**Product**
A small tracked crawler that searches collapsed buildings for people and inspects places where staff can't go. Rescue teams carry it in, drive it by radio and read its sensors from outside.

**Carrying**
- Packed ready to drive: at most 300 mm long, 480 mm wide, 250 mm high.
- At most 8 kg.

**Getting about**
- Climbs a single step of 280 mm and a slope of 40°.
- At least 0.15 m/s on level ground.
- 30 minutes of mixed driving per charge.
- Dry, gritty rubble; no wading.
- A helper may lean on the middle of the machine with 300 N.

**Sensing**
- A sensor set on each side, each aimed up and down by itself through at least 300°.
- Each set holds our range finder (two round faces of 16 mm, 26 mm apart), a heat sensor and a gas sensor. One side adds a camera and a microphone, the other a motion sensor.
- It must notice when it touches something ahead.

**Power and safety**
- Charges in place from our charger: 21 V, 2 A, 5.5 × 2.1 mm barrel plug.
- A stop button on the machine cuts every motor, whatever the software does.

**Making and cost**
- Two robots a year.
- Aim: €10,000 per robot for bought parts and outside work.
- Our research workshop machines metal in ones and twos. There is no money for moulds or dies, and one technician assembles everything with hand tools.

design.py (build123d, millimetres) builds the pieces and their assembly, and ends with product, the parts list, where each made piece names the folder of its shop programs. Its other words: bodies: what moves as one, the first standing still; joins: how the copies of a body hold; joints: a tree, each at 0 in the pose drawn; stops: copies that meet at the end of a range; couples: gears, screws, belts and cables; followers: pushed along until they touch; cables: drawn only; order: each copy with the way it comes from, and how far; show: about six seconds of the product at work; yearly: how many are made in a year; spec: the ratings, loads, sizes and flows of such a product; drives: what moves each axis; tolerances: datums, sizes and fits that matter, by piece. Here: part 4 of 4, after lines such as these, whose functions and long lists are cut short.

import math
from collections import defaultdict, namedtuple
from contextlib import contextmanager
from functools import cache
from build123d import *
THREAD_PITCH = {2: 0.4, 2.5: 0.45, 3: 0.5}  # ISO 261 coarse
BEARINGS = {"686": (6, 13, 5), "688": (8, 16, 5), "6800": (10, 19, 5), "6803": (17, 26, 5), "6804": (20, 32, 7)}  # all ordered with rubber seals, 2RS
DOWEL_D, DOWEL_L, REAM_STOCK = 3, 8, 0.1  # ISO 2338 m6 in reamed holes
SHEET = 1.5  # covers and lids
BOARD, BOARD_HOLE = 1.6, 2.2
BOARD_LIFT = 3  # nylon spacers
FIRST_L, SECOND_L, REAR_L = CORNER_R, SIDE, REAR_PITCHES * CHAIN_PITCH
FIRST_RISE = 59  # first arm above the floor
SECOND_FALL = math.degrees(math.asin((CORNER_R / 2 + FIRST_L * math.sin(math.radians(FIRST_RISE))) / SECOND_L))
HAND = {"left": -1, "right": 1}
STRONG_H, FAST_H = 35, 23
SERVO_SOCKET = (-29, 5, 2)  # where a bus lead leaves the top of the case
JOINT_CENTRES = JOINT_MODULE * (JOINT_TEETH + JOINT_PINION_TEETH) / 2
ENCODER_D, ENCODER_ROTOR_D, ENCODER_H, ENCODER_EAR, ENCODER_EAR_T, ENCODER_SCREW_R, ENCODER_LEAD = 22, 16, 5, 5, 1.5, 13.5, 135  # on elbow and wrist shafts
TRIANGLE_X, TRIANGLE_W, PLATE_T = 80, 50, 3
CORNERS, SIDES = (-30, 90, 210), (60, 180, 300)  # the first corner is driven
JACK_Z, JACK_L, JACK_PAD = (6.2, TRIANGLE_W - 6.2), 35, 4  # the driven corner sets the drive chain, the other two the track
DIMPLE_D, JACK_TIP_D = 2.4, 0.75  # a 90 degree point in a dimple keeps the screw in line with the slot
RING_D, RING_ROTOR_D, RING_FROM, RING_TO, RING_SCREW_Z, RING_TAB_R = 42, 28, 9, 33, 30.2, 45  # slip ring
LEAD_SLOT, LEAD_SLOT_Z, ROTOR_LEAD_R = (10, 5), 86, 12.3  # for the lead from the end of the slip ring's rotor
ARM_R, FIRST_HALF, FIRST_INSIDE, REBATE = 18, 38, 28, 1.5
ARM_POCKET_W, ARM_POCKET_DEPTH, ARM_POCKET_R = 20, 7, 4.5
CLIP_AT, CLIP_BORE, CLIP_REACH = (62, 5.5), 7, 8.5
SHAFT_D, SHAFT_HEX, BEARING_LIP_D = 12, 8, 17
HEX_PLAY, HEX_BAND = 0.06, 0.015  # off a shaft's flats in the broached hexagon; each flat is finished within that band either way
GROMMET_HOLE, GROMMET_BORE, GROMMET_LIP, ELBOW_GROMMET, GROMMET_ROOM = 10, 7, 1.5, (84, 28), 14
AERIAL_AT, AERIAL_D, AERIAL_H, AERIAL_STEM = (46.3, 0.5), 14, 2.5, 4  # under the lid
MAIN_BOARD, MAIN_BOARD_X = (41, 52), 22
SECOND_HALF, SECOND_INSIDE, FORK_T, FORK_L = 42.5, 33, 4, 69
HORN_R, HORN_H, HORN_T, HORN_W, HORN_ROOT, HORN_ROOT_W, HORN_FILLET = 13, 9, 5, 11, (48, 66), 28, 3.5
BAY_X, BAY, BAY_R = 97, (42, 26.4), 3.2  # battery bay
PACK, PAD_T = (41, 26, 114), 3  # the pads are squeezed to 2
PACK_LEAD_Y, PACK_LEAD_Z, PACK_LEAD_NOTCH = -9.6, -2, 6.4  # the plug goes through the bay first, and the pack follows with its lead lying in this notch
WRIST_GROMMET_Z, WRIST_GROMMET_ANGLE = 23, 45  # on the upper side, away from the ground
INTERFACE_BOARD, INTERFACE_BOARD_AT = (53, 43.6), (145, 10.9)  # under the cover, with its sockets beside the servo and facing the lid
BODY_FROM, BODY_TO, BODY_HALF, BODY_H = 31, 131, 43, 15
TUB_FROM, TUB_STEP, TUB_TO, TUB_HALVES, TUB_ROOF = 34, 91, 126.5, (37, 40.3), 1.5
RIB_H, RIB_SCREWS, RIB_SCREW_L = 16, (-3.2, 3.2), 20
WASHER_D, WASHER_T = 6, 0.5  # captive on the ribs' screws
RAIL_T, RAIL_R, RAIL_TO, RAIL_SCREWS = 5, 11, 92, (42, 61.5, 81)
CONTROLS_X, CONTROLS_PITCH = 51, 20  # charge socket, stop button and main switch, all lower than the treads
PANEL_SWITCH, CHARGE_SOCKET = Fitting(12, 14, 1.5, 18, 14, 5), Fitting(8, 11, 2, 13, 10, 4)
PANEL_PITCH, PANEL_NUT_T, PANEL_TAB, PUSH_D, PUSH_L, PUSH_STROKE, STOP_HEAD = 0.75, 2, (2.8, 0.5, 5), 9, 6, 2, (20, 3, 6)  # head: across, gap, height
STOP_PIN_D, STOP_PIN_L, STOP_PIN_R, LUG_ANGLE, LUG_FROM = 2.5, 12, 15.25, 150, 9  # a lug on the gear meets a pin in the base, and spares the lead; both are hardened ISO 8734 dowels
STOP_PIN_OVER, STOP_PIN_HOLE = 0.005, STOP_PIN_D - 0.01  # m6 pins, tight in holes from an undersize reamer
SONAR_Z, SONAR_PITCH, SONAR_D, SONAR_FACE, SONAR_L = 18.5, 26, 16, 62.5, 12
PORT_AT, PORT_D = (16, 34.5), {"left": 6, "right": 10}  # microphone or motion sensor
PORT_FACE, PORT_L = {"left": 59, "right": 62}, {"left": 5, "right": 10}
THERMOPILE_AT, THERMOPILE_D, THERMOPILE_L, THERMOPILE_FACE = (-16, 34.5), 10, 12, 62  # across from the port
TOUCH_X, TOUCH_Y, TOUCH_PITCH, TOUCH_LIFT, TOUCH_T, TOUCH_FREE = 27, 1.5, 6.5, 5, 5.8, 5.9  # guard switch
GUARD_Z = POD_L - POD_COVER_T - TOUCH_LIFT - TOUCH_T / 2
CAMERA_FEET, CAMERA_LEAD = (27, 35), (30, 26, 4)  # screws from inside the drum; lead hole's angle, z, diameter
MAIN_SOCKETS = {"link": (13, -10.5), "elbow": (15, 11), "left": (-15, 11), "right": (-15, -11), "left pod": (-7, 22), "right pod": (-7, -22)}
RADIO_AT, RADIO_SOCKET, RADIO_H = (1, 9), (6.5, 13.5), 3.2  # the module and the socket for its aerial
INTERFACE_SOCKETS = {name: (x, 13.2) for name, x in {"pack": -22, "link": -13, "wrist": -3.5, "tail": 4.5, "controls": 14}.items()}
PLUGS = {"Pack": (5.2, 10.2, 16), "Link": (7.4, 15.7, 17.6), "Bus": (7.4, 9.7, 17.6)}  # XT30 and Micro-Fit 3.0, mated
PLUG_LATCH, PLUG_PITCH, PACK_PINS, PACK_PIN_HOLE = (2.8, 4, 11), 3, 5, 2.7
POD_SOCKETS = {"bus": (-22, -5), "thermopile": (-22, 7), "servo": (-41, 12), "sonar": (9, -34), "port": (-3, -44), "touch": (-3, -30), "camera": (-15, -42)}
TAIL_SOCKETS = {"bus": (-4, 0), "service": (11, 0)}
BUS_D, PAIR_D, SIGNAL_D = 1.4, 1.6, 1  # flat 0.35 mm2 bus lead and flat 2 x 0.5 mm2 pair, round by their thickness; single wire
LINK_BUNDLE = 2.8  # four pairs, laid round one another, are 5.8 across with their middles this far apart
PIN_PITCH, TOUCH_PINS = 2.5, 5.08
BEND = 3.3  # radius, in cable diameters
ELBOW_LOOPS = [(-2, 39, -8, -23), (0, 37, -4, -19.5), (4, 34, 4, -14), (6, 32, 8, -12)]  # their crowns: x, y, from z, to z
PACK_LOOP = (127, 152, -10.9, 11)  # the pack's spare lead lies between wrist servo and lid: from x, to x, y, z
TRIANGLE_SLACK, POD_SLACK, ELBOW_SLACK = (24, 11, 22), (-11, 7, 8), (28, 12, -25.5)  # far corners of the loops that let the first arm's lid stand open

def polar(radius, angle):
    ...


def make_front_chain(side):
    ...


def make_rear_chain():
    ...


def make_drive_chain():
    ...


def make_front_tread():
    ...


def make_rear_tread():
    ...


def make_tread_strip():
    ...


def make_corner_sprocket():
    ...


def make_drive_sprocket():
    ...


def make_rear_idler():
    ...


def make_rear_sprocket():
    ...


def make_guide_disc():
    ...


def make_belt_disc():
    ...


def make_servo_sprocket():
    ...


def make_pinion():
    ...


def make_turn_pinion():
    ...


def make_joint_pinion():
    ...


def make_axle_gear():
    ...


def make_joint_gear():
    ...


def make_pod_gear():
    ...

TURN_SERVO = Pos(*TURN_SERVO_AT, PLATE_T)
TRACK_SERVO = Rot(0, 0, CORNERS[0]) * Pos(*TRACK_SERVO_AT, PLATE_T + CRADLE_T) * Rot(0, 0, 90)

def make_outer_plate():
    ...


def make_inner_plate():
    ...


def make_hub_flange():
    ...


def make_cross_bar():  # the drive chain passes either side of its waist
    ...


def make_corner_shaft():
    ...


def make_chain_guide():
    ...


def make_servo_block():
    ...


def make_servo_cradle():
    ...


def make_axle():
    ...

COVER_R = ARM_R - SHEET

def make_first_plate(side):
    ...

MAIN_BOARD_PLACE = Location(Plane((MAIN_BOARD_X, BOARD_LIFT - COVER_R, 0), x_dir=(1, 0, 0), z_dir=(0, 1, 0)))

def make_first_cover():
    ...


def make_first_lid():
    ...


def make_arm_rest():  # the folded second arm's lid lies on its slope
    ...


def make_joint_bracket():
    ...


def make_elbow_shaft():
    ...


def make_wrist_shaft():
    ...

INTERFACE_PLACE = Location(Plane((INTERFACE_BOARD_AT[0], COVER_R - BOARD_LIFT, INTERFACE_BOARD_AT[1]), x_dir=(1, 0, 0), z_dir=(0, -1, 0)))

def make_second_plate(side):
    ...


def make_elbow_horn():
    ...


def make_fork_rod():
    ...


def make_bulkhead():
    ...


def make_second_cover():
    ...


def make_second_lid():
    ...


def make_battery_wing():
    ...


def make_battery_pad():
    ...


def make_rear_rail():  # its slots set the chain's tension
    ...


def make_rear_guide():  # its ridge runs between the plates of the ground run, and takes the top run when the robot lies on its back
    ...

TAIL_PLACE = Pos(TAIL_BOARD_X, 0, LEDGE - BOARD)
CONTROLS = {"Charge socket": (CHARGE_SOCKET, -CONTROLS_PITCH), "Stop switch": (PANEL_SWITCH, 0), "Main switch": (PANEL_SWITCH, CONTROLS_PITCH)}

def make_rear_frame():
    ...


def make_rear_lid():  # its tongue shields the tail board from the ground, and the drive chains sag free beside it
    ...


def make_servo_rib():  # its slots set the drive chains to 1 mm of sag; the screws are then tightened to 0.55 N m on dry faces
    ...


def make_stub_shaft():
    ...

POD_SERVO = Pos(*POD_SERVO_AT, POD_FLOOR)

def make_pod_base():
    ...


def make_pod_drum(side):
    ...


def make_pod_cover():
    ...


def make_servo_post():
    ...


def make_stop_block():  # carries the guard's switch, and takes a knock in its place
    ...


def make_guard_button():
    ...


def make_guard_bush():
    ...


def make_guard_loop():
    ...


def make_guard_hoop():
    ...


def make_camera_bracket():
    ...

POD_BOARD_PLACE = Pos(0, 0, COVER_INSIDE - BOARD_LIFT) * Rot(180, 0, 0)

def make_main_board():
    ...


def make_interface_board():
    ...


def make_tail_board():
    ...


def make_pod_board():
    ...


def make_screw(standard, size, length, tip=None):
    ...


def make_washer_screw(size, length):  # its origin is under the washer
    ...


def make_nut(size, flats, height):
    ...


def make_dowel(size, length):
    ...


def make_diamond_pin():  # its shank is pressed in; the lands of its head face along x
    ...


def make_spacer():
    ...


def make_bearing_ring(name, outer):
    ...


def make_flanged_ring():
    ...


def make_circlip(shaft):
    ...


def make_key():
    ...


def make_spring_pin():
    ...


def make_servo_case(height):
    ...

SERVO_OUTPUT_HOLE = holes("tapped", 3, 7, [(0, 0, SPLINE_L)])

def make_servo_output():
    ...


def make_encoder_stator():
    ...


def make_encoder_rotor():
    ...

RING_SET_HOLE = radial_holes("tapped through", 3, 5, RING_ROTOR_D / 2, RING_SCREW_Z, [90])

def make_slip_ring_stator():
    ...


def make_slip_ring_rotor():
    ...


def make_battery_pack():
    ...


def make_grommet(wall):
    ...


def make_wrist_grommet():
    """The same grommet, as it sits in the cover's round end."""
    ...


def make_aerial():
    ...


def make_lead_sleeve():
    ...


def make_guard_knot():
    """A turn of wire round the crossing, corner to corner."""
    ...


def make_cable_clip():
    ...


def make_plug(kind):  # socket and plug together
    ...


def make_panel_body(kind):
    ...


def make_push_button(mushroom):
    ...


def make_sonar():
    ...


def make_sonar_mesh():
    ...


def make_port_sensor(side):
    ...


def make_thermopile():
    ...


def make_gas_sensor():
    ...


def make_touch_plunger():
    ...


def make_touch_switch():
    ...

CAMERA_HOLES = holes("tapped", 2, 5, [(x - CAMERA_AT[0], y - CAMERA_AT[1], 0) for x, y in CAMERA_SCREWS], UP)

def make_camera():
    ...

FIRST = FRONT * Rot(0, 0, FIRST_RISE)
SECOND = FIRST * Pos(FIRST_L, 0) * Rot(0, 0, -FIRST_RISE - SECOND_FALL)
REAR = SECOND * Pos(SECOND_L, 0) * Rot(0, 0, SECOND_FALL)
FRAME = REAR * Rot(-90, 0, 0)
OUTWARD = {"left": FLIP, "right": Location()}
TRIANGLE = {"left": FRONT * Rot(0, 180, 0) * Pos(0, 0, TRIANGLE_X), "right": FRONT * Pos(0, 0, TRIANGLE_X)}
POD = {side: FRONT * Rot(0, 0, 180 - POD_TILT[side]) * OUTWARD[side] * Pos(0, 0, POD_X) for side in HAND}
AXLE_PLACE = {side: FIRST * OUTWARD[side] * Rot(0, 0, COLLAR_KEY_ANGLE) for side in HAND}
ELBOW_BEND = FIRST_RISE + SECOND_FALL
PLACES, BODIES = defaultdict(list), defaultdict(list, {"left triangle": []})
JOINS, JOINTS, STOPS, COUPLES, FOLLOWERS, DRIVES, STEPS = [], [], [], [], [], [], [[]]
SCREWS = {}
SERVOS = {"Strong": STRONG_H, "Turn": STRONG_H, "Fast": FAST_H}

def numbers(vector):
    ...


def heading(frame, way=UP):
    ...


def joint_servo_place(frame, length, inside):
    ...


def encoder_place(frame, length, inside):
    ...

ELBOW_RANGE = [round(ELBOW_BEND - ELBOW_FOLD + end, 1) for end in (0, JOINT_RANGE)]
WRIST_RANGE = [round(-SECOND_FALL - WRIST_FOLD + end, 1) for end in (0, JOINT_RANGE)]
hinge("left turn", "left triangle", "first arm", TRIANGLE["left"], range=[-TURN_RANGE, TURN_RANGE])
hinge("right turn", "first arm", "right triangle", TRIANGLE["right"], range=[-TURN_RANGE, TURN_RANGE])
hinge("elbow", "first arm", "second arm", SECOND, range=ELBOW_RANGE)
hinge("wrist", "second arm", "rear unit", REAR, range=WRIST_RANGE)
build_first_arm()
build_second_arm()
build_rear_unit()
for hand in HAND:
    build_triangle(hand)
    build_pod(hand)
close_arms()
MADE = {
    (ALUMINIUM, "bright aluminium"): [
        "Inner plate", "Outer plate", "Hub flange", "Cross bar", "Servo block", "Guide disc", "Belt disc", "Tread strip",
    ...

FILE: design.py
def bought(name, material, finish, grams, **more):
    return {"bought": name, "material": material, "finish": finish, "grams": grams, **more}


def threads(bores):
    return [{"male": False, "d": b.size, "pitch": THREAD_PITCH[b.size], "from": numbers(b.at), "to": numbers(b.at + b.along * b.depth)} for b in bores]


def panel_thread(kind, male):
    return [{"male": male, "d": kind.thread, "pitch": PANEL_PITCH, "from": [0, 0, 0], "to": [0, 0, -kind.depth if male else PANEL_NUT_T]}]


STRONG_SERVO = "RS-485 bus servo 40 x 20 x 35, 18.5 V 1.1 A, 4.4 N m, 30 rpm, 25 T spline, endless, with encoder"
TURN_SERVO_NAME = "RS-485 bus servo 40 x 20 x 35, 18.5 V 1.1 A, 2.9 N m, 45 rpm, 25 T spline, endless, with absolute encoder"
FAST_SERVO = "RS-485 bus servo 40 x 20 x 23, 18.5 V 2.2 A, 2.5 N m, 150 rpm, 25 T spline, endless, with encoder"
ENCODER = "hollow-shaft absolute encoder 22 x 5, push-on bore 12, 14 bit, RS-485, 18.5 V 10 mA"
FLANGED_BEARING = "flanged ball bearing F688-2RS, 8 x 16 x 5"
MAIN_SWITCH = "latching push button 12 mm, flush, sealed, 2 A 36 V"
STOP_SWITCH = "latching stop button 12 mm, red mushroom head 20 mm, pull to release, 1 NC, sealed, 2 A 36 V"
SLIP_RING = "through-bore slip ring 20 x 42 x 24, 4 ways, 5 A"
MICROSWITCH = "subminiature microswitch 12.8 x 6.5 x 5.8, 1 A 125 V"
SONAR = "ultrasonic range finder 40 kHz, 5 V 15 mA, with lamp and light sensor"
BOUGHT = {
    "Strong servo case": bought(STRONG_SERVO, "aluminium", "black plastic", 74),
    "Strong servo output": bought(STRONG_SERVO, "steel", "steel", 4, threads=threads(SERVO_OUTPUT_HOLE)),
    "Turn servo case": bought(TURN_SERVO_NAME, "aluminium", "black plastic", 74),
    "Turn servo output": bought(TURN_SERVO_NAME, "steel", "steel", 4, threads=threads(SERVO_OUTPUT_HOLE)),
    "Encoder stator": bought(ENCODER, "PBT", "black plastic", 3),
    "Encoder rotor": bought(ENCODER, "PBT", "black plastic", 1),
    "Flanged bearing outer ring": bought(FLANGED_BEARING, "steel", "steel", 3.3),
    "Flanged bearing inner ring": bought(FLANGED_BEARING, "steel", "steel", 1.3),
    "Fast servo case": bought(FAST_SERVO, "aluminium", "black plastic", 52),
    "Fast servo output": bought(FAST_SERVO, "steel", "steel", 4, threads=threads(SERVO_OUTPUT_HOLE)),
    "Slip ring stator": bought(SLIP_RING, "aluminium", "black plastic", 38),
    "Slip ring rotor": bought(SLIP_RING, "aluminium", "aluminium", 22, threads=threads(RING_SET_HOLE)),
    # The two front chains are one part, standing at different places on their way round
    "Left front chain": bought("roller chain 04C-1 with K1 tabs on every outer link, 96 pitches, left", "steel", "nickel steel", 120),
    "Right front chain": bought("roller chain 04C-1 with K1 tabs on every outer link, 96 pitches, right", "steel", "nickel steel", 120),
    "Rear chain": bought("roller chain 04C-1 with K1 tabs on every outer link, 64 pitches", "steel", "nickel steel", 80),
    "Drive chain": bought("roller chain ANSI 15 (03C), 4.76 mm pitch, 38 pitches, with connecting link", "steel", "nickel steel", 14),
    "Battery pack": bought("lithium polymer pack 5S 18.5 V 2 Ah 20 C in a hard case, with protection and balancing board, thermistor and 85 mm XT30 lead", "lithium polymer", "blue plastic", 240),
    "Main switch": bought(MAIN_SWITCH, "PBT", "black plastic", 4, threads=panel_thread(PANEL_SWITCH, True)),
    "Main switch button": bought(MAIN_SWITCH, "PBT", "black plastic", 0.5),
    "Stop switch": bought(STOP_SWITCH, "PBT", "black plastic", 4, threads=panel_thread(PANEL_SWITCH, True)),
    "Stop switch button": bought(STOP_SWITCH, "PBT", "red plastic", 2.5),
    "Charge socket": bought("insulated panel socket 5.5 x 2.1, M8, 3 A 24 V", "PBT", "black plastic", 2, threads=panel_thread(CHARGE_SOCKET, True)),
    **{f"Panel nut M{kind.thread}": bought(f"panel nut M{kind.thread} x {PANEL_PITCH}", "brass", "nickel steel", 0.8, threads=panel_thread(kind, False)) for kind in (PANEL_SWITCH, CHARGE_SOCKET)},
    "Pack connector": bought("XT30 upright socket with its plug, 15 A", "nylon", "yellow plastic", 2),
    "Link connector": bought("Micro-Fit 3.0 upright socket with its plug, 8 ways, 5 A", "nylon", "black plastic", 3),
    "Bus connector": bought("Micro-Fit 3.0 upright socket with its plug, 4 ways, 5 A", "nylon", "black plastic", 1.6),
    "Guard switch": bought(MICROSWITCH, "PBT", "black plastic", 0.7),
    "Guard switch plunger": bought(MICROSWITCH, "PBT", "white plastic", 0.01),
    "Sonar": bought(SONAR, "aluminium", "aluminium", 9),
    "Sonar mesh": bought(SONAR, "steel", "blackened steel", 0.1),
    "Microphone": bought("electret microphone 6 x 5, 3 V", "aluminium", "aluminium", 0.3),
    "Motion sensor": bought("passive infrared motion sensor 10 mm, 5 V", "ABS", "white plastic", 1),
    "Thermopile": bought("thermopile with lens hood in a 10 x 12 tube, 5 V 2 mA", "aluminium", "stainless steel", 3),
    "Gas sensor": bought("gas sensor can 12 mm, 5 V 40 mA", "stainless steel", "stainless steel", 2),
    "Camera": bought("miniature colour camera with 1.2 GHz sender, 5 V 100 mA", "ABS", "black plastic", 6, threads=threads(CAMERA_HOLES)),
    "Aerial": bought("button aerial 2.4 GHz, 14 mm, self-adhesive, with U.FL lead", "ABS", "black plastic", 1),
    "Key": bought("parallel key DIN6885 A 4 x 4 x 10, steel C45", "steel", "steel", 1.1),
    "Spring pin": bought("slotted spring pin ISO 8752 3 x 20, heavy duty, 6.32 kN", "spring steel", "oiled spring steel", 0.7, flexible=True),
    "Circlip 6": bought("shaft circlip DIN 471 6 x 0.7, groove 5.7 x 0.8", "spring steel", "blackened steel", 0.1, flexible=True),
    "Circlip 17": bought("shaft circlip DIN 471 17 x 1, groove 16.2 x 1.1", "spring steel", "blackened steel", 0.8, flexible=True),
    "Circlip 20": bought("shaft circlip DIN 471 20 x 1.2, groove 19 x 1.3", "spring steel", "blackened steel", 1.3, flexible=True),
    "Grommet": bought("split rubber grommet for a 10 mm hole, 10 x 7, 1.5 mm panel", "rubber", "black rubber", 0.4),
    "Wrist grommet": bought("soft rubber grommet 10 x 7 for a 1.5 mm wall", "rubber", "black rubber", 0.4),
    "Frame grommet": bought("soft rubber grommet 10 x 7 for a 3 mm wall", "rubber", "black rubber", 0.4),
    "Lead sleeve": bought("rubber cable sleeve 4 x 2.6", "rubber", "black rubber", 0.04),
    "Guard knot": bought("binding wire 1 mm, tinned", "copper", "tin", 0.1, flexible=True),
    "Cable clip": bought("cable clip 7 mm, nylon, M2", "nylon", "white plastic", 0.3),
    "Spacer M2x3": bought("round spacer M2 x 3, bore 2.2, outside 4, nylon", "nylon", "white plastic", 0.03),
    "Jack screw": bought("long socket set screw M3 x 35, cone point, with locking patch", "stainless steel", "stainless steel", 1.4, threads=[{"male": True, "d": 3, "pitch": 0.5, "from": [0, 0, 0], "to": [0, 0, -JACK_L]}]),
    "Cap screw M2.5x20": bought("socket cap screw M2.5 x 20, A2-70, with captive plain washer 6 x 0.5 (ISO 10644)", "stainless steel", "stainless steel", 1.1,
                                threads=[{"male": True, "d": 2.5, "pitch": THREAD_PITCH[2.5], "from": [0, 0, 0], "to": [0, 0, WASHER_T - RIB_SCREW_L]}]),
    "Nut M2": {"bought": "ISO4032 M2"},
    "Dowel 3x8": {"bought": "ISO2338 3x8"},
    "Diamond pin 3x8": bought("diamond locating pin 3 x 8, press-fit shank r6 over 3.5, head e7, hardened and ground", "steel", "steel", 0.36),
    "Dowel 2.5x8": bought("dowel pin ISO 8734 A 2.5 m6 x 8, hardened and ground, 550 to 650 HV", "steel", "steel", 0.3),
    "Dowel 2.5x12": bought("dowel pin ISO 8734 A 2.5 m6 x 12, hardened and ground, 550 to 650 HV", "steel", "steel", 0.46),
    **{f"Bearing {size} {ring} ring": {"bought": f"BEARING {size}"} for size in BEARINGS for ring in ("inner", "outer")},
    **{piece: {"bought": name, "finish": "stainless steel"} for piece, name in SCREWS.items()},
}
PIECES = {name: {"folder": name.lower().replace(" ", "_"), "material": material, "finish": finish} for (material, finish), names in MADE.items() for name in names}
for guard_name in ("Guard loop", "Guard hoop"):
    PIECES[guard_name]["flexible"] = True


def lead(d, *runs, finish="black rubber"):
    """Straights and bends through the corners of each run (body, frame, corners)."""
    corners = [(body, (frame * Pos(p)).position) for body, frame, points in runs for p in points]
    ways = [(b - a).normalized() for (_, a), (_, b) in zip(corners, corners[1:])]
    through = [(*corners[0], ways[0])]
    for (body, corner), into, out in zip(corners[1:], ways, ways[1:]):
        back = BEND * d * math.tan(math.radians(into.get_angle(out)) / 2)
        through += [(body, corner - into * back, into), (body, corner + out * back, out)]
    return {"d": d, "finish": finish, "through": [[body, numbers(at), numbers(way)] for body, at, way in [*through, (*corners[-1], ways[-1])]]}


def pair(device, socket, terminals=PIN_PITCH):
    """A live and a return wire, from a part's two terminals to two pins of a socket."""
    row, pins = (Vector(heading(run[1], (0, 0.5, 0))) for run in (device, socket))
    pins *= -1 if row.dot(pins) < -0.1 else 1
    return [lead(SIGNAL_D, *[(body, Pos(apart * way) * frame, points) for (body, frame, points), apart in ((device, row * terminals), (socket, pins * PIN_PITCH))], finish=colour)
            for way, colour in ((1, "red plastic"), (-1, "black plastic"))]


def from_board(body, place, socket, rise, along=(0, 0)):
    """Out of an upright socket."""
    return body, place * Pos(along), [(*socket, BOARD), (*socket, BOARD + rise)]


def from_plug(body, place, socket, kind, rise, along=(0, 0)):
    """Out of the top of a mated plug."""
    return body, place * Pos(along), [(*socket, BOARD + PLUGS[kind][2]), (*socket, BOARD + rise)]


def from_servo(body, place, kind, way, reach):
    """Out of one of a servo's two sockets, toward its tail."""
    x, y, z = SERVO_SOCKET
    return body, place, [(x, way * y, SERVOS[kind] + z), (x - reach, way * y, SERVOS[kind] + z)]


def to(run):
    return *run[:2], run[2][::-1]


def link_pair(k):
    """One of four pairs from the interface board, under the pack and over the elbow, to the main board."""
    row, u, v = (k - 1.5) * 2 * PAIR_D, (k % 2 - 0.5) * LINK_BUNDLE, (k // 2 - 0.5) * LINK_BUNDLE
    pin, under, (x, z), clip = PLUG_PITCH * (k - 1.5), -(BAY[1] / 2 + COVER_R) / 2, ELBOW_GROMMET, (CLIP_AT[1] - CLIP_REACH + u, FIRST_INSIDE + ARM_POCKET_DEPTH - CLIP_BORE / 2 - 0.9 + v)
    arch_x, arch_y, arch_from, arch_to = ELBOW_LOOPS[k]
    strip = INTERFACE_BOARD_AT[1] + INTERFACE_SOCKETS["link"][1]
    return lead(PAIR_D, from_plug("second arm", SECOND * INTERFACE_PLACE, INTERFACE_SOCKETS["link"], "Link", COVER_R - BOARD_LIFT - BOARD - under, (0, pin)),
                ("second arm", SECOND, [(112, under, strip + row), (63, under, strip + row), (63, 12, strip + row), (arch_x, arch_y, arch_from), (arch_x, arch_y, arch_to)]),
                ("first arm", SECOND, [(28 + v, 8, 10 + row / 2)]),
                ("first arm", FIRST, [(x + u, -31 + u, z + v), (x + u, clip[0], z + v), (72, *clip), (50, *clip), (35, 10.5, 25.5)]),
                to(from_plug("first arm", FIRST * MAIN_BOARD_PLACE, MAIN_SOCKETS["link"], "Link", 24, (0, pin))), finish="dark grey plastic")


def across_wrist(u=0, v=0):
    """Round the shaft and out through the cover; an arch above the axis gives the slack for the whole range."""
    def beside_shaft(radius, angle):
        return Vector(SECOND_L, 0, WRIST_GROMMET_Z + v) + Vector(radius, u).rotate(Axis.Z, angle)

    inner = [beside_shaft(14, -100), beside_shaft(13.5, -20), beside_shaft(9, WRIST_GROMMET_ANGLE), beside_shaft(25, WRIST_GROMMET_ANGLE)]
    return ("second arm", SECOND, inner), ("rear unit", REAR, [(21 + u, 29 + v, 0), (24.5 + u, u, v - WRIST_GROMMET_Z), (39, u, v - WRIST_GROMMET_Z)])


def control_wire(k):
    """Two wires each for the charge socket, the stop button and the main switch."""
    (kind, y), way = [*CONTROLS.values()][k // 2], 2 * (k % 2) - 1
    tab, low = y + way * kind.tabs / 2, BODY_H - kind.depth - PANEL_TAB[2] + 1
    return lead(SIGNAL_D, from_board("second arm", SECOND * INTERFACE_PLACE, INTERFACE_SOCKETS["controls"], 22 + k % 2, (0, 2 * k - 5)), *across_wrist(1.3 * way, 1.1 * (k // 2 - 1)),
                ("rear unit", FRAME, [(42 + k / 3, tab, low), (CONTROLS_X - PANEL_TAB[0] / 2, tab, low)]), finish="red plastic" if way > 0 else "black plastic")


def encoder_lead(body, frame, length, inside):
    """From a joint servo's second socket, along the lid."""
    place, tail, under = encoder_place(frame, length, inside), length - JOINT_CENTRES + SERVO_SOCKET[0] - 5, 1.7 - COVER_R
    return lead(BUS_D, from_servo(body, joint_servo_place(frame, length, inside), "Strong", 1, 5), (body, frame, [(tail, -SERVO_SOCKET[1], 2.5 - inside), (tail, under, 2.5 - inside), (tail + 9, under, 18 - inside), (length - 13, under, 8)]),
                (body, place, [(*polar(radius, ENCODER_LEAD), ENCODER_H / 2) for radius in (18, ENCODER_D / 2)]))


def pack_wire(way):
    """From the pack's plug, in a loop under the lid, to the pack; the live wire lies outside."""
    (start, end, y, z), aside = PACK_LOOP, way * PAIR_D / 2
    loop = [(start + aside, y, z + aside), (end + aside, y, z + aside), (end + aside, y, PACK_LEAD_Z - aside), (start - 3, y, PACK_LEAD_Z - aside)]
    return lead(PAIR_D, from_plug("second arm", SECOND * INTERFACE_PLACE, INTERFACE_SOCKETS["pack"], "Pack", COVER_R - BOARD_LIFT - BOARD - y, (0, way * PACK_PINS / 2)),
                ("second arm", SECOND, [*loop, (BAY_X + PACK[0] / 2, PACK_LEAD_Y, PACK_LEAD_Z - aside)]), finish="red plastic" if way > 0 else "black plastic")


def over_main_board(y):
    return y + COVER_R - BOARD_LIFT - BOARD


def elbow_lead(place):
    """From the main board, in a loop beside the left plate, to the elbow's servo."""
    x, y, z = ELBOW_SLACK
    return lead(BUS_D, from_board("first arm", FIRST * MAIN_BOARD_PLACE, MAIN_SOCKETS["elbow"], over_main_board(y)),
                ("first arm", FIRST, [(MAIN_BOARD_X + MAIN_SOCKETS["elbow"][0], y, z), (x, SERVO_SOCKET[1], z)]),
                to(from_servo("first arm", place, "Strong", -1, FIRST_L - JOINT_CENTRES + SERVO_SOCKET[0] - x)))

def arm_leads():
    interface, main = SECOND * INTERFACE_PLACE, FIRST * MAIN_BOARD_PLACE
    elbow_servo, wrist_servo = PLACES["Strong servo case"]
    rear = dict(zip(HAND, PLACES["Fast servo case"]))
    return [
        *map(pack_wire, (1, -1)),
        *map(control_wire, range(2 * len(CONTROLS))),
        *map(link_pair, range(4)),
        lead(SIGNAL_D, ("first arm", main, [(*RADIO_SOCKET, BOARD + RADIO_H), (*RADIO_SOCKET, 14), (RADIO_SOCKET[0], -AERIAL_AT[1], 14)]),
             ("first arm", FIRST, [(AERIAL_AT[0], y, AERIAL_AT[1]) for y in (0.5, -COVER_R)])),
        elbow_lead(elbow_servo),
        encoder_lead("first arm", FIRST, FIRST_L, FIRST_INSIDE),
        lead(BUS_D, from_board("second arm", interface, INTERFACE_SOCKETS["wrist"], 24), ("second arm", SECOND, [(137, -12.1, 8), (119, -14.8, -8), (119, -14.8, -30.5), (119, 5, -30.5)]),
             to(from_servo("second arm", wrist_servo, "Strong", -1, 7))),
        encoder_lead("second arm", SECOND, SECOND_L, SECOND_INSIDE),
        lead(BUS_D, from_plug("second arm", interface, INTERFACE_SOCKETS["tail"], "Bus", 26), *across_wrist(), ("rear unit", REAR, [(48, 5, -31)]), to(from_servo("rear unit", rear["left"], "Fast", -1, 17))),
        lead(BUS_D, from_servo("rear unit", rear["left"], "Fast", 1, 14), to(from_servo("rear unit", rear["right"], "Fast", -1, 14))),
        lead(BUS_D, from_servo("rear unit", rear["right"], "Fast", 1, 17), ("rear unit", REAR, [(62, -11.8, 10), (126, -11.8, 10)]),
             ("rear unit", FRAME * TAIL_PLACE, [(*TAIL_SOCKETS["bus"], -18), (*TAIL_SOCKETS["bus"], 0)])),
    ]


def side_leads(side):
    triangle, pod, axle, main = f"{side} triangle", f"{side} pod", FIRST * OUTWARD[side], FIRST * MAIN_BOARD_PLACE
    frame, board, port_y = TRIANGLE[side], POD[side] * POD_BOARD_PLACE, PORT_AT[0]
    edge = {name: (pod, board, [(x + 10, y, BOARD + 2), (x, y, BOARD + 2)]) for name, (x, y) in POD_SOCKETS.items()}
    (bus_x, bus_y, bus_z), (pod_x, pod_y, pod_z), way = TRIANGLE_SLACK, POD_SLACK, HAND[side]

    def sensor(socket, rise, *corners):
        return (pod, POD[side], corners), to(from_board(pod, board, POD_SOCKETS[socket], rise))

    leads = [
        lead(BUS_D, from_plug("first arm", main, MAIN_SOCKETS[side], "Bus", over_main_board(bus_y)),
             ("first arm", axle, [(bus_x, way * bus_y, abs(MAIN_SOCKETS[side][1])), (bus_x, way * bus_y, bus_z), (2, way * bus_y, bus_z), (2, 0, bus_z), (2, 0, 60)]),
             ("first arm", AXLE_PLACE[side], [(2, 0, TRIANGLE_X), (ROTOR_LEAD_R, 0, LEAD_SLOT_Z), (ROTOR_LEAD_R, 0, TRIANGLE_X + RING_FROM)])),
        lead(BUS_D, (triangle, frame, [(*polar(RING_D / 2, 150), 15), (*polar(28, 150), 15), (*polar(28, 150), 32)]), to(from_servo(triangle, frame * TURN_SERVO, "Turn", -1, 14))),
        lead(BUS_D, from_servo(triangle, frame * TURN_SERVO, "Turn", 1, 13), (triangle, frame, [(-42, 15, 36), (-25, -38, 33)]), to(from_servo(triangle, frame * TRACK_SERVO, "Fast", 1, 10))),
        lead(BUS_D, from_board("first arm", main, MAIN_SOCKETS[pod], over_main_board(pod_y)),
             ("first arm", axle, [(pod_x, way * pod_y, pod_z), (pod_x, -way * pod_y, pod_z), (-2, 0, 22), (-2, 0, 60), (0, 0, 70)]), (pod, POD[side], [(0, 0, 40.4)]), edge["bus"]),
        lead(BUS_D, from_servo(pod, POD[side] * POD_SERVO, "Fast", 1, 9), to(from_board(pod, board, POD_SOCKETS["servo"], 13))),
        *pair((pod, POD[side], [(THERMOPILE_FACE - THERMOPILE_L, *THERMOPILE_AT), (44, *THERMOPILE_AT), (34, -14, 41.5)]), edge["thermopile"]),
        *pair(*sensor("sonar", 18, (SONAR_FACE - SONAR_L - BOARD, 15, SONAR_Z), (30, 15, SONAR_Z))),  # a sensor's signal wires run beside its pair
        *pair(*sensor("port", 12, (PORT_FACE[side] - PORT_L[side], port_y, PORT_AT[1]), (45, port_y, PORT_AT[1]), (42, 26, 28))),
        *pair(*sensor("touch", 12, (TOUCH_X - 4.75, TOUCH_Y + TOUCH_PINS / 2, GUARD_Z), (18.5, TOUCH_Y + TOUCH_PINS / 2, GUARD_Z), (19, 20, 30)), TOUCH_PINS),
    ]
    if side == "left":
        leads.append(lead(BUS_D, *sensor("camera", 14, (*polar(67, CAMERA_LEAD[0]), CAMERA_LEAD[1]), (*polar(48, CAMERA_LEAD[0]), CAMERA_LEAD[1]), (20, 42, 26))))
    return leads


# Rails
#   Battery, 18.5 V, 15 A peak: one pack, by two 0.75 mm2 wires to the interface board, through its 20 A fuse.
#   Charging, 21 V, 2 A: from the socket on the tail through a 3 A fuse and a diode; the pack balances its own cells.
#   Logic, 18.5 V, 0.4 A: through a 1 A fuse and the main switch; by the link to the main board's 3.3 V converter, and on to both pods.
#   Motors, 18.5 V, 15 A peak: through two transistors in series. The stop button's contact opens one, whatever the controller does;
#     the other conducts only while the controller holds its enable line down, so the main switch and a watchdog reset cut it.
#     A radio stop or a lost link leaves the rail on and the servos holding; on a low battery the arm is laid down first.
#   Pod sensors, 5 V, 0.3 A: from the logic rail, by a converter on each pod board, so that they work with the drives cut.
# Loads; each servo holds its own driver and encoder and listens on the RS-485 pair of its bus lead
#   Interface board: by a 2 A fuse the wrist servo 1.1 A and from it the wrist encoder; by a 5 A fuse, across the wrist, both rear track servos 2.2 A,
#     from which only the bus pair and ground go on to the tail board's terminator; by six wires across the wrist the main switch, stop button and charge socket.
#   Link over the elbow, 9.3 A on two pairs behind a 10 A fuse, with the bus, the logic rail and the enable line on two more: main board.
#   Main board: by a 2 A fuse the elbow servo 1.1 A and from it the elbow encoder; by a 4 A fuse, an axle and its slip ring a turn servo 1.1 A and a track servo 2.2 A;
#     by a 1.5 A fuse and an axle's bore a pod's servo 0.8 A, with the logic rail on a fifth wire; the aerial.
#   Pod board: pod servo, sonar, thermopile, guard switch, motion sensor or microphone and camera by leads; the gas sensor is soldered in.
# The leads through the axles and the wrist's grommets are threaded with their contacts crimped on, and then pushed into their plug housings.
CABLES = arm_leads() + side_leads("left") + side_leads("right")

if __name__ == "__main__":
    assembly = Compound(children=[
        *[place * make_first_plate("left") for place in PLACES["First arm left plate"]],  # First arm left plate
        *[place * make_joint_bracket() for place in PLACES["Joint bracket"]],  # Joint bracket
        *[place * make_servo_case(STRONG_H) for place in PLACES["Strong servo case"]],  # Strong servo case
        *[place * make_servo_output() for place in PLACES["Strong servo output"]],  # Strong servo output
        *[place * make_joint_pinion() for place in PLACES["Joint pinion"]],  # Joint pinion
        *[place * make_elbow_shaft() for place in PLACES["Elbow shaft"]],  # Elbow shaft
        *[place * make_joint_gear() for place in PLACES["Joint gear"]],  # Joint gear
        *[place * make_spring_pin() for place in PLACES["Spring pin"]],  # Spring pin
        *[place * make_dowel(DOWEL_D, DOWEL_L) for place in PLACES["Dowel 3x8"]],  # Dowel 3x8
        *[place * make_diamond_pin() for place in PLACES["Diamond pin 3x8"]],  # Diamond pin 3x8
        *[place * make_encoder_stator() for place in PLACES["Encoder stator"]],  # Encoder stator
        *[place * make_encoder_rotor() for place in PLACES["Encoder rotor"]],  # Encoder rotor
        *[place * make_first_cover() for place in PLACES["First arm cover"]],  # First arm cover
        *[place * make_first_plate("right") for place in PLACES["First arm right plate"]],  # First arm right plate
        *[place * make_cable_clip() for place in PLACES["Cable clip"]],  # Cable clip
        *[place * make_nut(2, 4, 1.6) for place in PLACES["Nut M2"]],  # Nut M2
        *[place * make_first_lid() for place in PLACES["First arm lid"]],  # First arm lid
        *[place * make_arm_rest() for place in PLACES["Arm rest"]],  # Arm rest
        *[place * make_aerial() for place in PLACES["Aerial"]],  # Aerial
        *[place * make_grommet(SHEET) for place in PLACES["Grommet"]],  # Grommet
        *[place * make_grommet(TUB_FROM - BODY_FROM) for place in PLACES["Frame grommet"]],  # Frame grommet
        *[place * make_lead_sleeve() for place in PLACES["Lead sleeve"]],  # Lead sleeve
        *[place * make_wrist_grommet() for place in PLACES["Wrist grommet"]],  # Wrist grommet
        *[place * make_guard_knot() for place in PLACES["Guard knot"]],  # Guard knot
        *[place * make_spacer() for place in PLACES["Spacer M2x3"]],  # Spacer M2x3
        *[place * make_main_board() for place in PLACES["Main board"]],  # Main board
        *[place * make_axle() for place in PLACES["Axle"]],  # Axle
        *[place * make_second_plate("left") for place in PLACES["Second arm left plate"]],  # Second arm left plate
        *[place * make_wrist_shaft() for place in PLACES["Wrist shaft"]],  # Wrist shaft
        *[place * make_bulkhead() for place in PLACES["Bulkhead"]],  # Bulkhead
        *[place * make_fork_rod() for place in PLACES["Fork rod"]],  # Fork rod
        *[place * make_second_cover() for place in PLACES["Second arm cover"]],  # Second arm cover
        *[place * make_second_plate("right") for place in PLACES["Second arm right plate"]],  # Second arm right plate
        *[place * make_interface_board() for place in PLACES["Interface board"]],  # Interface board
        *[place * make_plug("Pack") for place in PLACES["Pack connector"]],  # Pack connector
        *[place * make_plug("Link") for place in PLACES["Link connector"]],  # Link connector
        *[place * make_plug("Bus") for place in PLACES["Bus connector"]],  # Bus connector
        *[place * make_second_lid() for place in PLACES["Second arm lid"]],  # Second arm lid
        *[place * make_elbow_horn() for place in PLACES["Elbow horn"]],  # Elbow horn
        *[place * make_battery_pack() for place in PLACES["Battery pack"]],  # Battery pack
        *[place * make_battery_wing() for place in PLACES["Battery wing"]],  # Battery wing
        *[place * make_battery_pad() for place in PLACES["Battery pad"]],  # Battery pad
        *[place * make_rear_rail() for place in PLACES["Rear rail"]],  # Rear rail
        *[place * make_rear_guide() for place in PLACES["Rear guide"]],  # Rear guide
        *[place * make_rear_frame() for place in PLACES["Rear frame"]],  # Rear frame
        *[place * make_panel_body(PANEL_SWITCH) for place in PLACES["Main switch"]],  # Main switch
        *[place * make_push_button(False) for place in PLACES["Main switch button"]],  # Main switch button
        *[place * make_panel_body(PANEL_SWITCH) for place in PLACES["Stop switch"]],  # Stop switch
        *[place * make_push_button(True) for place in PLACES["Stop switch button"]],  # Stop switch button
        *[place * make_panel_body(CHARGE_SOCKET) for place in PLACES["Charge socket"]],  # Charge socket
        *[place * make_nut(PANEL_SWITCH.thread, PANEL_SWITCH.flats, PANEL_NUT_T) for place in PLACES["Panel nut M12"]],  # Panel nut M12
        *[place * make_nut(CHARGE_SOCKET.thread, CHARGE_SOCKET.flats, PANEL_NUT_T) for place in PLACES["Panel nut M8"]],  # Panel nut M8
        *[place * make_tail_board() for place in PLACES["Tail board"]],  # Tail board
        *[place * make_servo_rib() for place in PLACES["Servo rib"]],  # Servo rib
        *[place * make_servo_case(FAST_H) for place in PLACES["Fast servo case"]],  # Fast servo case
        *[place * make_servo_output() for place in PLACES["Fast servo output"]],  # Fast servo output
        *[place * make_servo_sprocket() for place in PLACES["Servo sprocket"]],  # Servo sprocket
        *[place * make_drive_chain() for place in PLACES["Drive chain"]],  # Drive chain
        *[place * make_stub_shaft() for place in PLACES["Stub shaft"]],  # Stub shaft
        *[place * make_circlip(6) for place in PLACES["Circlip 6"]],  # Circlip 6
        *[place * make_rear_sprocket() for place in PLACES["Rear sprocket"]],  # Rear sprocket
        *[place * make_rear_lid() for place in PLACES["Rear lid"]],  # Rear lid
        *[place * make_rear_idler() for place in PLACES["Rear idler"]],  # Rear idler
        *[place * make_rear_chain() for place in PLACES["Rear chain"]],  # Rear chain
        *[place * make_rear_tread() for place in PLACES["Rear tread"]],  # Rear tread
        *[place * make_tread_strip() for place in PLACES["Tread strip"]],  # Tread strip
        *[place * make_inner_plate() for place in PLACES["Inner plate"]],  # Inner plate
        *[place * make_hub_flange() for place in PLACES["Hub flange"]],  # Hub flange
        *[place * make_chain_guide() for place in PLACES["Chain guide"]],  # Chain guide
        *[place * make_cross_bar() for place in PLACES["Cross bar"]],  # Cross bar
        *[place * make_servo_block() for place in PLACES["Servo block"]],  # Servo block
        *[place * make_servo_case(STRONG_H) for place in PLACES["Turn servo case"]],  # Turn servo case
        *[place * make_servo_output() for place in PLACES["Turn servo output"]],  # Turn servo output
        *[place * make_turn_pinion() for place in PLACES["Turn pinion"]],  # Turn pinion
        *[place * make_pinion() for place in PLACES["Pinion"]],  # Pinion
        *[place * make_servo_cradle() for place in PLACES["Servo cradle"]],  # Servo cradle
        *[place * make_corner_sprocket() for place in PLACES["Corner sprocket"]],  # Corner sprocket
        *[place * make_guide_disc() for place in PLACES["Guide disc"]],  # Guide disc
        *[place * make_drive_sprocket() for place in PLACES["Drive sprocket"]],  # Drive sprocket
        *[place * make_belt_disc() for place in PLACES["Belt disc"]],  # Belt disc
        *[place * make_corner_shaft() for place in PLACES["Corner shaft"]],  # Corner shaft
        *[place * make_slip_ring_stator() for place in PLACES["Slip ring stator"]],  # Slip ring stator
        *[place * make_slip_ring_rotor() for place in PLACES["Slip ring rotor"]],  # Slip ring rotor
        *[place * make_key() for place in PLACES["Key"]],  # Key
        *[place * make_axle_gear() for place in PLACES["Axle gear"]],  # Axle gear
        *[place * make_outer_plate() for place in PLACES["Outer plate"]],  # Outer plate
        *[place * make_flanged_ring() for place in PLACES["Flanged bearing outer ring"]],  # Flanged bearing outer ring
        *[place * make_bearing_ring("688", False) for place in PLACES["Flanged bearing inner ring"]],  # Flanged bearing inner ring
        *[place * make_circlip(20) for place in PLACES["Circlip 20"]],  # Circlip 20
        *[place * make_front_chain("left") for place in PLACES["Left front chain"]],  # Left front chain
        *[place * make_front_tread() for place in PLACES["Front tread"]],  # Front tread
        *[place * make_pod_base() for place in PLACES["Pod base"]],  # Pod base
        *[place * make_dowel(STOP_PIN_D + STOP_PIN_OVER, STOP_PIN_L) for place in PLACES["Dowel 2.5x12"]],  # Dowel 2.5x12
        *[place * make_dowel(STOP_PIN_D + STOP_PIN_OVER, DOWEL_L) for place in PLACES["Dowel 2.5x8"]],  # Dowel 2.5x8
        *[place * make_circlip(17) for place in PLACES["Circlip 17"]],  # Circlip 17
        *[place * make_servo_post() for place in PLACES["Servo post"]],  # Servo post
        *[place * make_pod_gear() for place in PLACES["Pod gear"]],  # Pod gear
        *[place * make_pod_drum("left") for place in PLACES["Left pod drum"]],  # Left pod drum
        *[place * make_sonar() for place in PLACES["Sonar"]],  # Sonar
        *[place * make_sonar_mesh() for place in PLACES["Sonar mesh"]],  # Sonar mesh
        *[place * make_port_sensor("left") for place in PLACES["Microphone"]],  # Microphone
        *[place * make_camera_bracket() for place in PLACES["Camera bracket"]],  # Camera bracket
        *[place * make_camera() for place in PLACES["Camera"]],  # Camera
        *[place * make_pod_cover() for place in PLACES["Pod cover"]],  # Pod cover
        *[place * make_thermopile() for place in PLACES["Thermopile"]],  # Thermopile
        *[place * make_pod_board() for place in PLACES["Pod board"]],  # Pod board
        *[place * make_gas_sensor() for place in PLACES["Gas sensor"]],  # Gas sensor
        *[place * make_stop_block() for place in PLACES["Stop block"]],  # Stop block
        *[place * make_guard_button() for place in PLACES["Guard button"]],  # Guard button
        *[place * make_touch_plunger() for place in PLACES["Guard switch plunger"]],  # Guard switch plunger
        *[place * make_touch_switch() for place in PLACES["Guard switch"]],  # Guard switch
        *[place * make_guard_bush() for place in PLACES["Guard bush"]],  # Guard bush
        *[place * make_guard_hoop() for place in PLACES["Guard hoop"]],  # Guard hoop
        *[place * make_guard_loop() for place in PLACES["Guard loop"]],  # Guard loop
        *[place * make_front_chain("right") for place in PLACES["Right front chain"]],  # Right front chain
        *[place * make_pod_drum("right") for place in PLACES["Right pod drum"]],  # Right pod drum
        *[place * make_port_sensor("right") for place in PLACES["Motion sensor"]],  # Motion sensor
        *[place * make_bearing_ring("686", False) for place in PLACES["Bearing 686 inner ring"]],  # Bearing 686 inner ring
        *[place * make_bearing_ring("686", True) for place in PLACES["Bearing 686 outer ring"]],  # Bearing 686 outer ring
        *[place * make_bearing_ring("688", False) for place in PLACES["Bearing 688 inner ring"]],  # Bearing 688 inner ring
        *[place * make_bearing_ring("688", True) for place in PLACES["Bearing 688 outer ring"]],  # Bearing 688 outer ring
        *[place * make_bearing_ring("6800", False) for place in PLACES["Bearing 6800 inner ring"]],  # Bearing 6800 inner ring
        *[place * make_bearing_ring("6800", True) for place in PLACES["Bearing 6800 outer ring"]],  # Bearing 6800 outer ring
        *[place * make_bearing_ring("6803", False) for place in PLACES["Bearing 6803 inner ring"]],  # Bearing 6803 inner ring
        *[place * make_bearing_ring("6803", True) for place in PLACES["Bearing 6803 outer ring"]],  # Bearing 6803 outer ring
        *[place * make_bearing_ring("6804", False) for place in PLACES["Bearing 6804 inner ring"]],  # Bearing 6804 inner ring
        *[place * make_bearing_ring("6804", True) for place in PLACES["Bearing 6804 outer ring"]],  # Bearing 6804 outer ring
        *[place * make_screw("ISO10642", 2, 5) for place in PLACES["Countersunk screw M2x5"]],  # Countersunk screw M2x5
        *[place * make_screw("ISO10642", 2, 6) for place in PLACES["Countersunk screw M2x6"]],  # Countersunk screw M2x6
        *[place * make_screw("ISO10642", 2, 8) for place in PLACES["Countersunk screw M2x8"]],  # Countersunk screw M2x8
        *[place * make_screw("ISO10642", 2.5, 6) for place in PLACES["Countersunk screw M2.5x6"]],  # Countersunk screw M2.5x6
        *[place * make_screw("ISO10642", 2.5, 8) for place in PLACES["Countersunk screw M2.5x8"]],  # Countersunk screw M2.5x8
        *[place * make_screw("ISO10642", 2.5, 16) for place in PLACES["Countersunk screw M2.5x16"]],  # Countersunk screw M2.5x16
        *[place * make_screw("ISO10642", 2.5, 25) for place in PLACES["Countersunk screw M2.5x25"]],  # Countersunk screw M2.5x25
        *[place * make_screw("ISO10642", 3, 8) for place in PLACES["Countersunk screw M3x8"]],  # Countersunk screw M3x8
        *[place * make_screw("ISO10642", 3, 14) for place in PLACES["Countersunk screw M3x14"]],  # Countersunk screw M3x14
        *[place * make_screw("ISO10642", 3, 16) for place in PLACES["Countersunk screw M3x16"]],  # Countersunk screw M3x16
        *[place * make_screw("ISO10642", 3, 20) for place in PLACES["Countersunk screw M3x20"]],  # Countersunk screw M3x20
        *[place * make_screw("ISO4026", 2, 5) for place in PLACES["Set screw M2x5"]],  # Set screw M2x5
        *[place * make_screw("ISO4026", 3, 4) for place in PLACES["Set screw M3x4"]],  # Set screw M3x4
        *[place * make_screw("ISO4026", 3, 5) for place in PLACES["Set screw M3x5"]],  # Set screw M3x5
        *[place * make_screw("ISO4026", 3, JACK_L, JACK_TIP_D) for place in PLACES["Jack screw"]],  # Jack screw
        *[place * make_screw("ISO4762", 2, 10) for place in PLACES["Cap screw M2x10"]],  # Cap screw M2x10
        *[place * make_screw("ISO4762", 2, 16) for place in PLACES["Cap screw M2x16"]],  # Cap screw M2x16
        *[place * make_screw("ISO4762", 2.5, 8) for place in PLACES["Cap screw M2.5x8"]],  # Cap screw M2.5x8
        *[place * make_screw("ISO4762", 2.5, 10) for place in PLACES["Cap screw M2.5x10"]],  # Cap screw M2.5x10
        *[place * make_washer_screw(2.5, RIB_SCREW_L) for place in PLACES["Cap screw M2.5x20"]],  # Cap screw M2.5x20
        *[place * make_screw("ISO7045", 2, 5) for place in PLACES["Pan screw M2x5"]],  # Pan screw M2x5
        *[place * make_screw("ISO7045", 2, 6) for place in PLACES["Pan screw M2x6"]],  # Pan screw M2x6
        *[place * make_screw("ISO7045", 2, 8) for place in PLACES["Pan screw M2x8"]],  # Pan screw M2x8
        *[place * make_screw("ISO7380", 2.5, 5) for place in PLACES["Button screw M2.5x5"]],  # Button screw M2.5x5
        *[place * make_screw("ISO7380", 3, 8) for place in PLACES["Button screw M3x8"]],  # Button screw M3x8
        *[place * make_screw("ISO7380", 3, 10) for place in PLACES["Button screw M3x10"]],  # Button screw M3x10
    ])

MAST = {"left turn": 90 - FIRST_RISE, "elbow": ELBOW_BEND, "wrist": -SECOND_FALL}
FOLDED = {"left turn": CORNERS[2] - FIRST_RISE, "elbow": ELBOW_RANGE[0], "wrist": WRIST_RANGE[0]}
TRACKS = ("left track", "right track", "left rear track", "right rear track")


def held_flats(z):
    """The flats of the hexagons whose middles lie that far either side of a shaft's."""
    return {"features": [{"at": numbers((*polar((SHAFT_HEX - HEX_PLAY) / 2, a), way * z)), "place": HEX_BAND} for way in (-1, 1) for a in range(30, 390, 60)]}


def posture(turn, elbow, wrist):
    return {"left turn": turn, "right turn": -turn, "left pod": -turn, "right pod": -turn, "elbow": elbow, "wrist": wrist}


product = {
    "name": "Transformable rescue and inspection crawler",
    "yearly": 2,
    "pieces": {**PIECES, **BOUGHT},
    "bodies": dict(BODIES),
    "joins": JOINS,
    "joints": JOINTS,
    "stops": STOPS,
    "couples": COUPLES,
    "followers": FOLLOWERS,
    "drives": DRIVES,
    "cables": CABLES,
    "tolerances": {"Elbow shaft": held_flats(SECOND_HALF + HORN_H / 2), "Wrist shaft": held_flats(BODY_HALF + RAIL_T / 2)},
    "order": STEPS[0],
    "show": [
        {"move": {name: 720 for name in TRACKS} | {"left pod": -40, "right pod": 25}, "seconds": 1.5, "steady": True},
        {"move": posture(*MAST.values()), "seconds": 2},
        {"move": posture(*FOLDED.values()), "seconds": 2.5},
        {"move": {name: 1200 for name in TRACKS}, "seconds": 1, "steady": True},
    ],
    "spec": {
        "grams": 7200,
        "volts": 18.5,
        "loads": [
            *[{"joint": drive["joint"], "newton_metres": drive["peak"]} for drive in DRIVES],
            {"on": "First arm cover-1", "newtons": 300, "way": heading(FIRST, (0, -1, 0))},  # a hand leans on it
        ],
    },
}
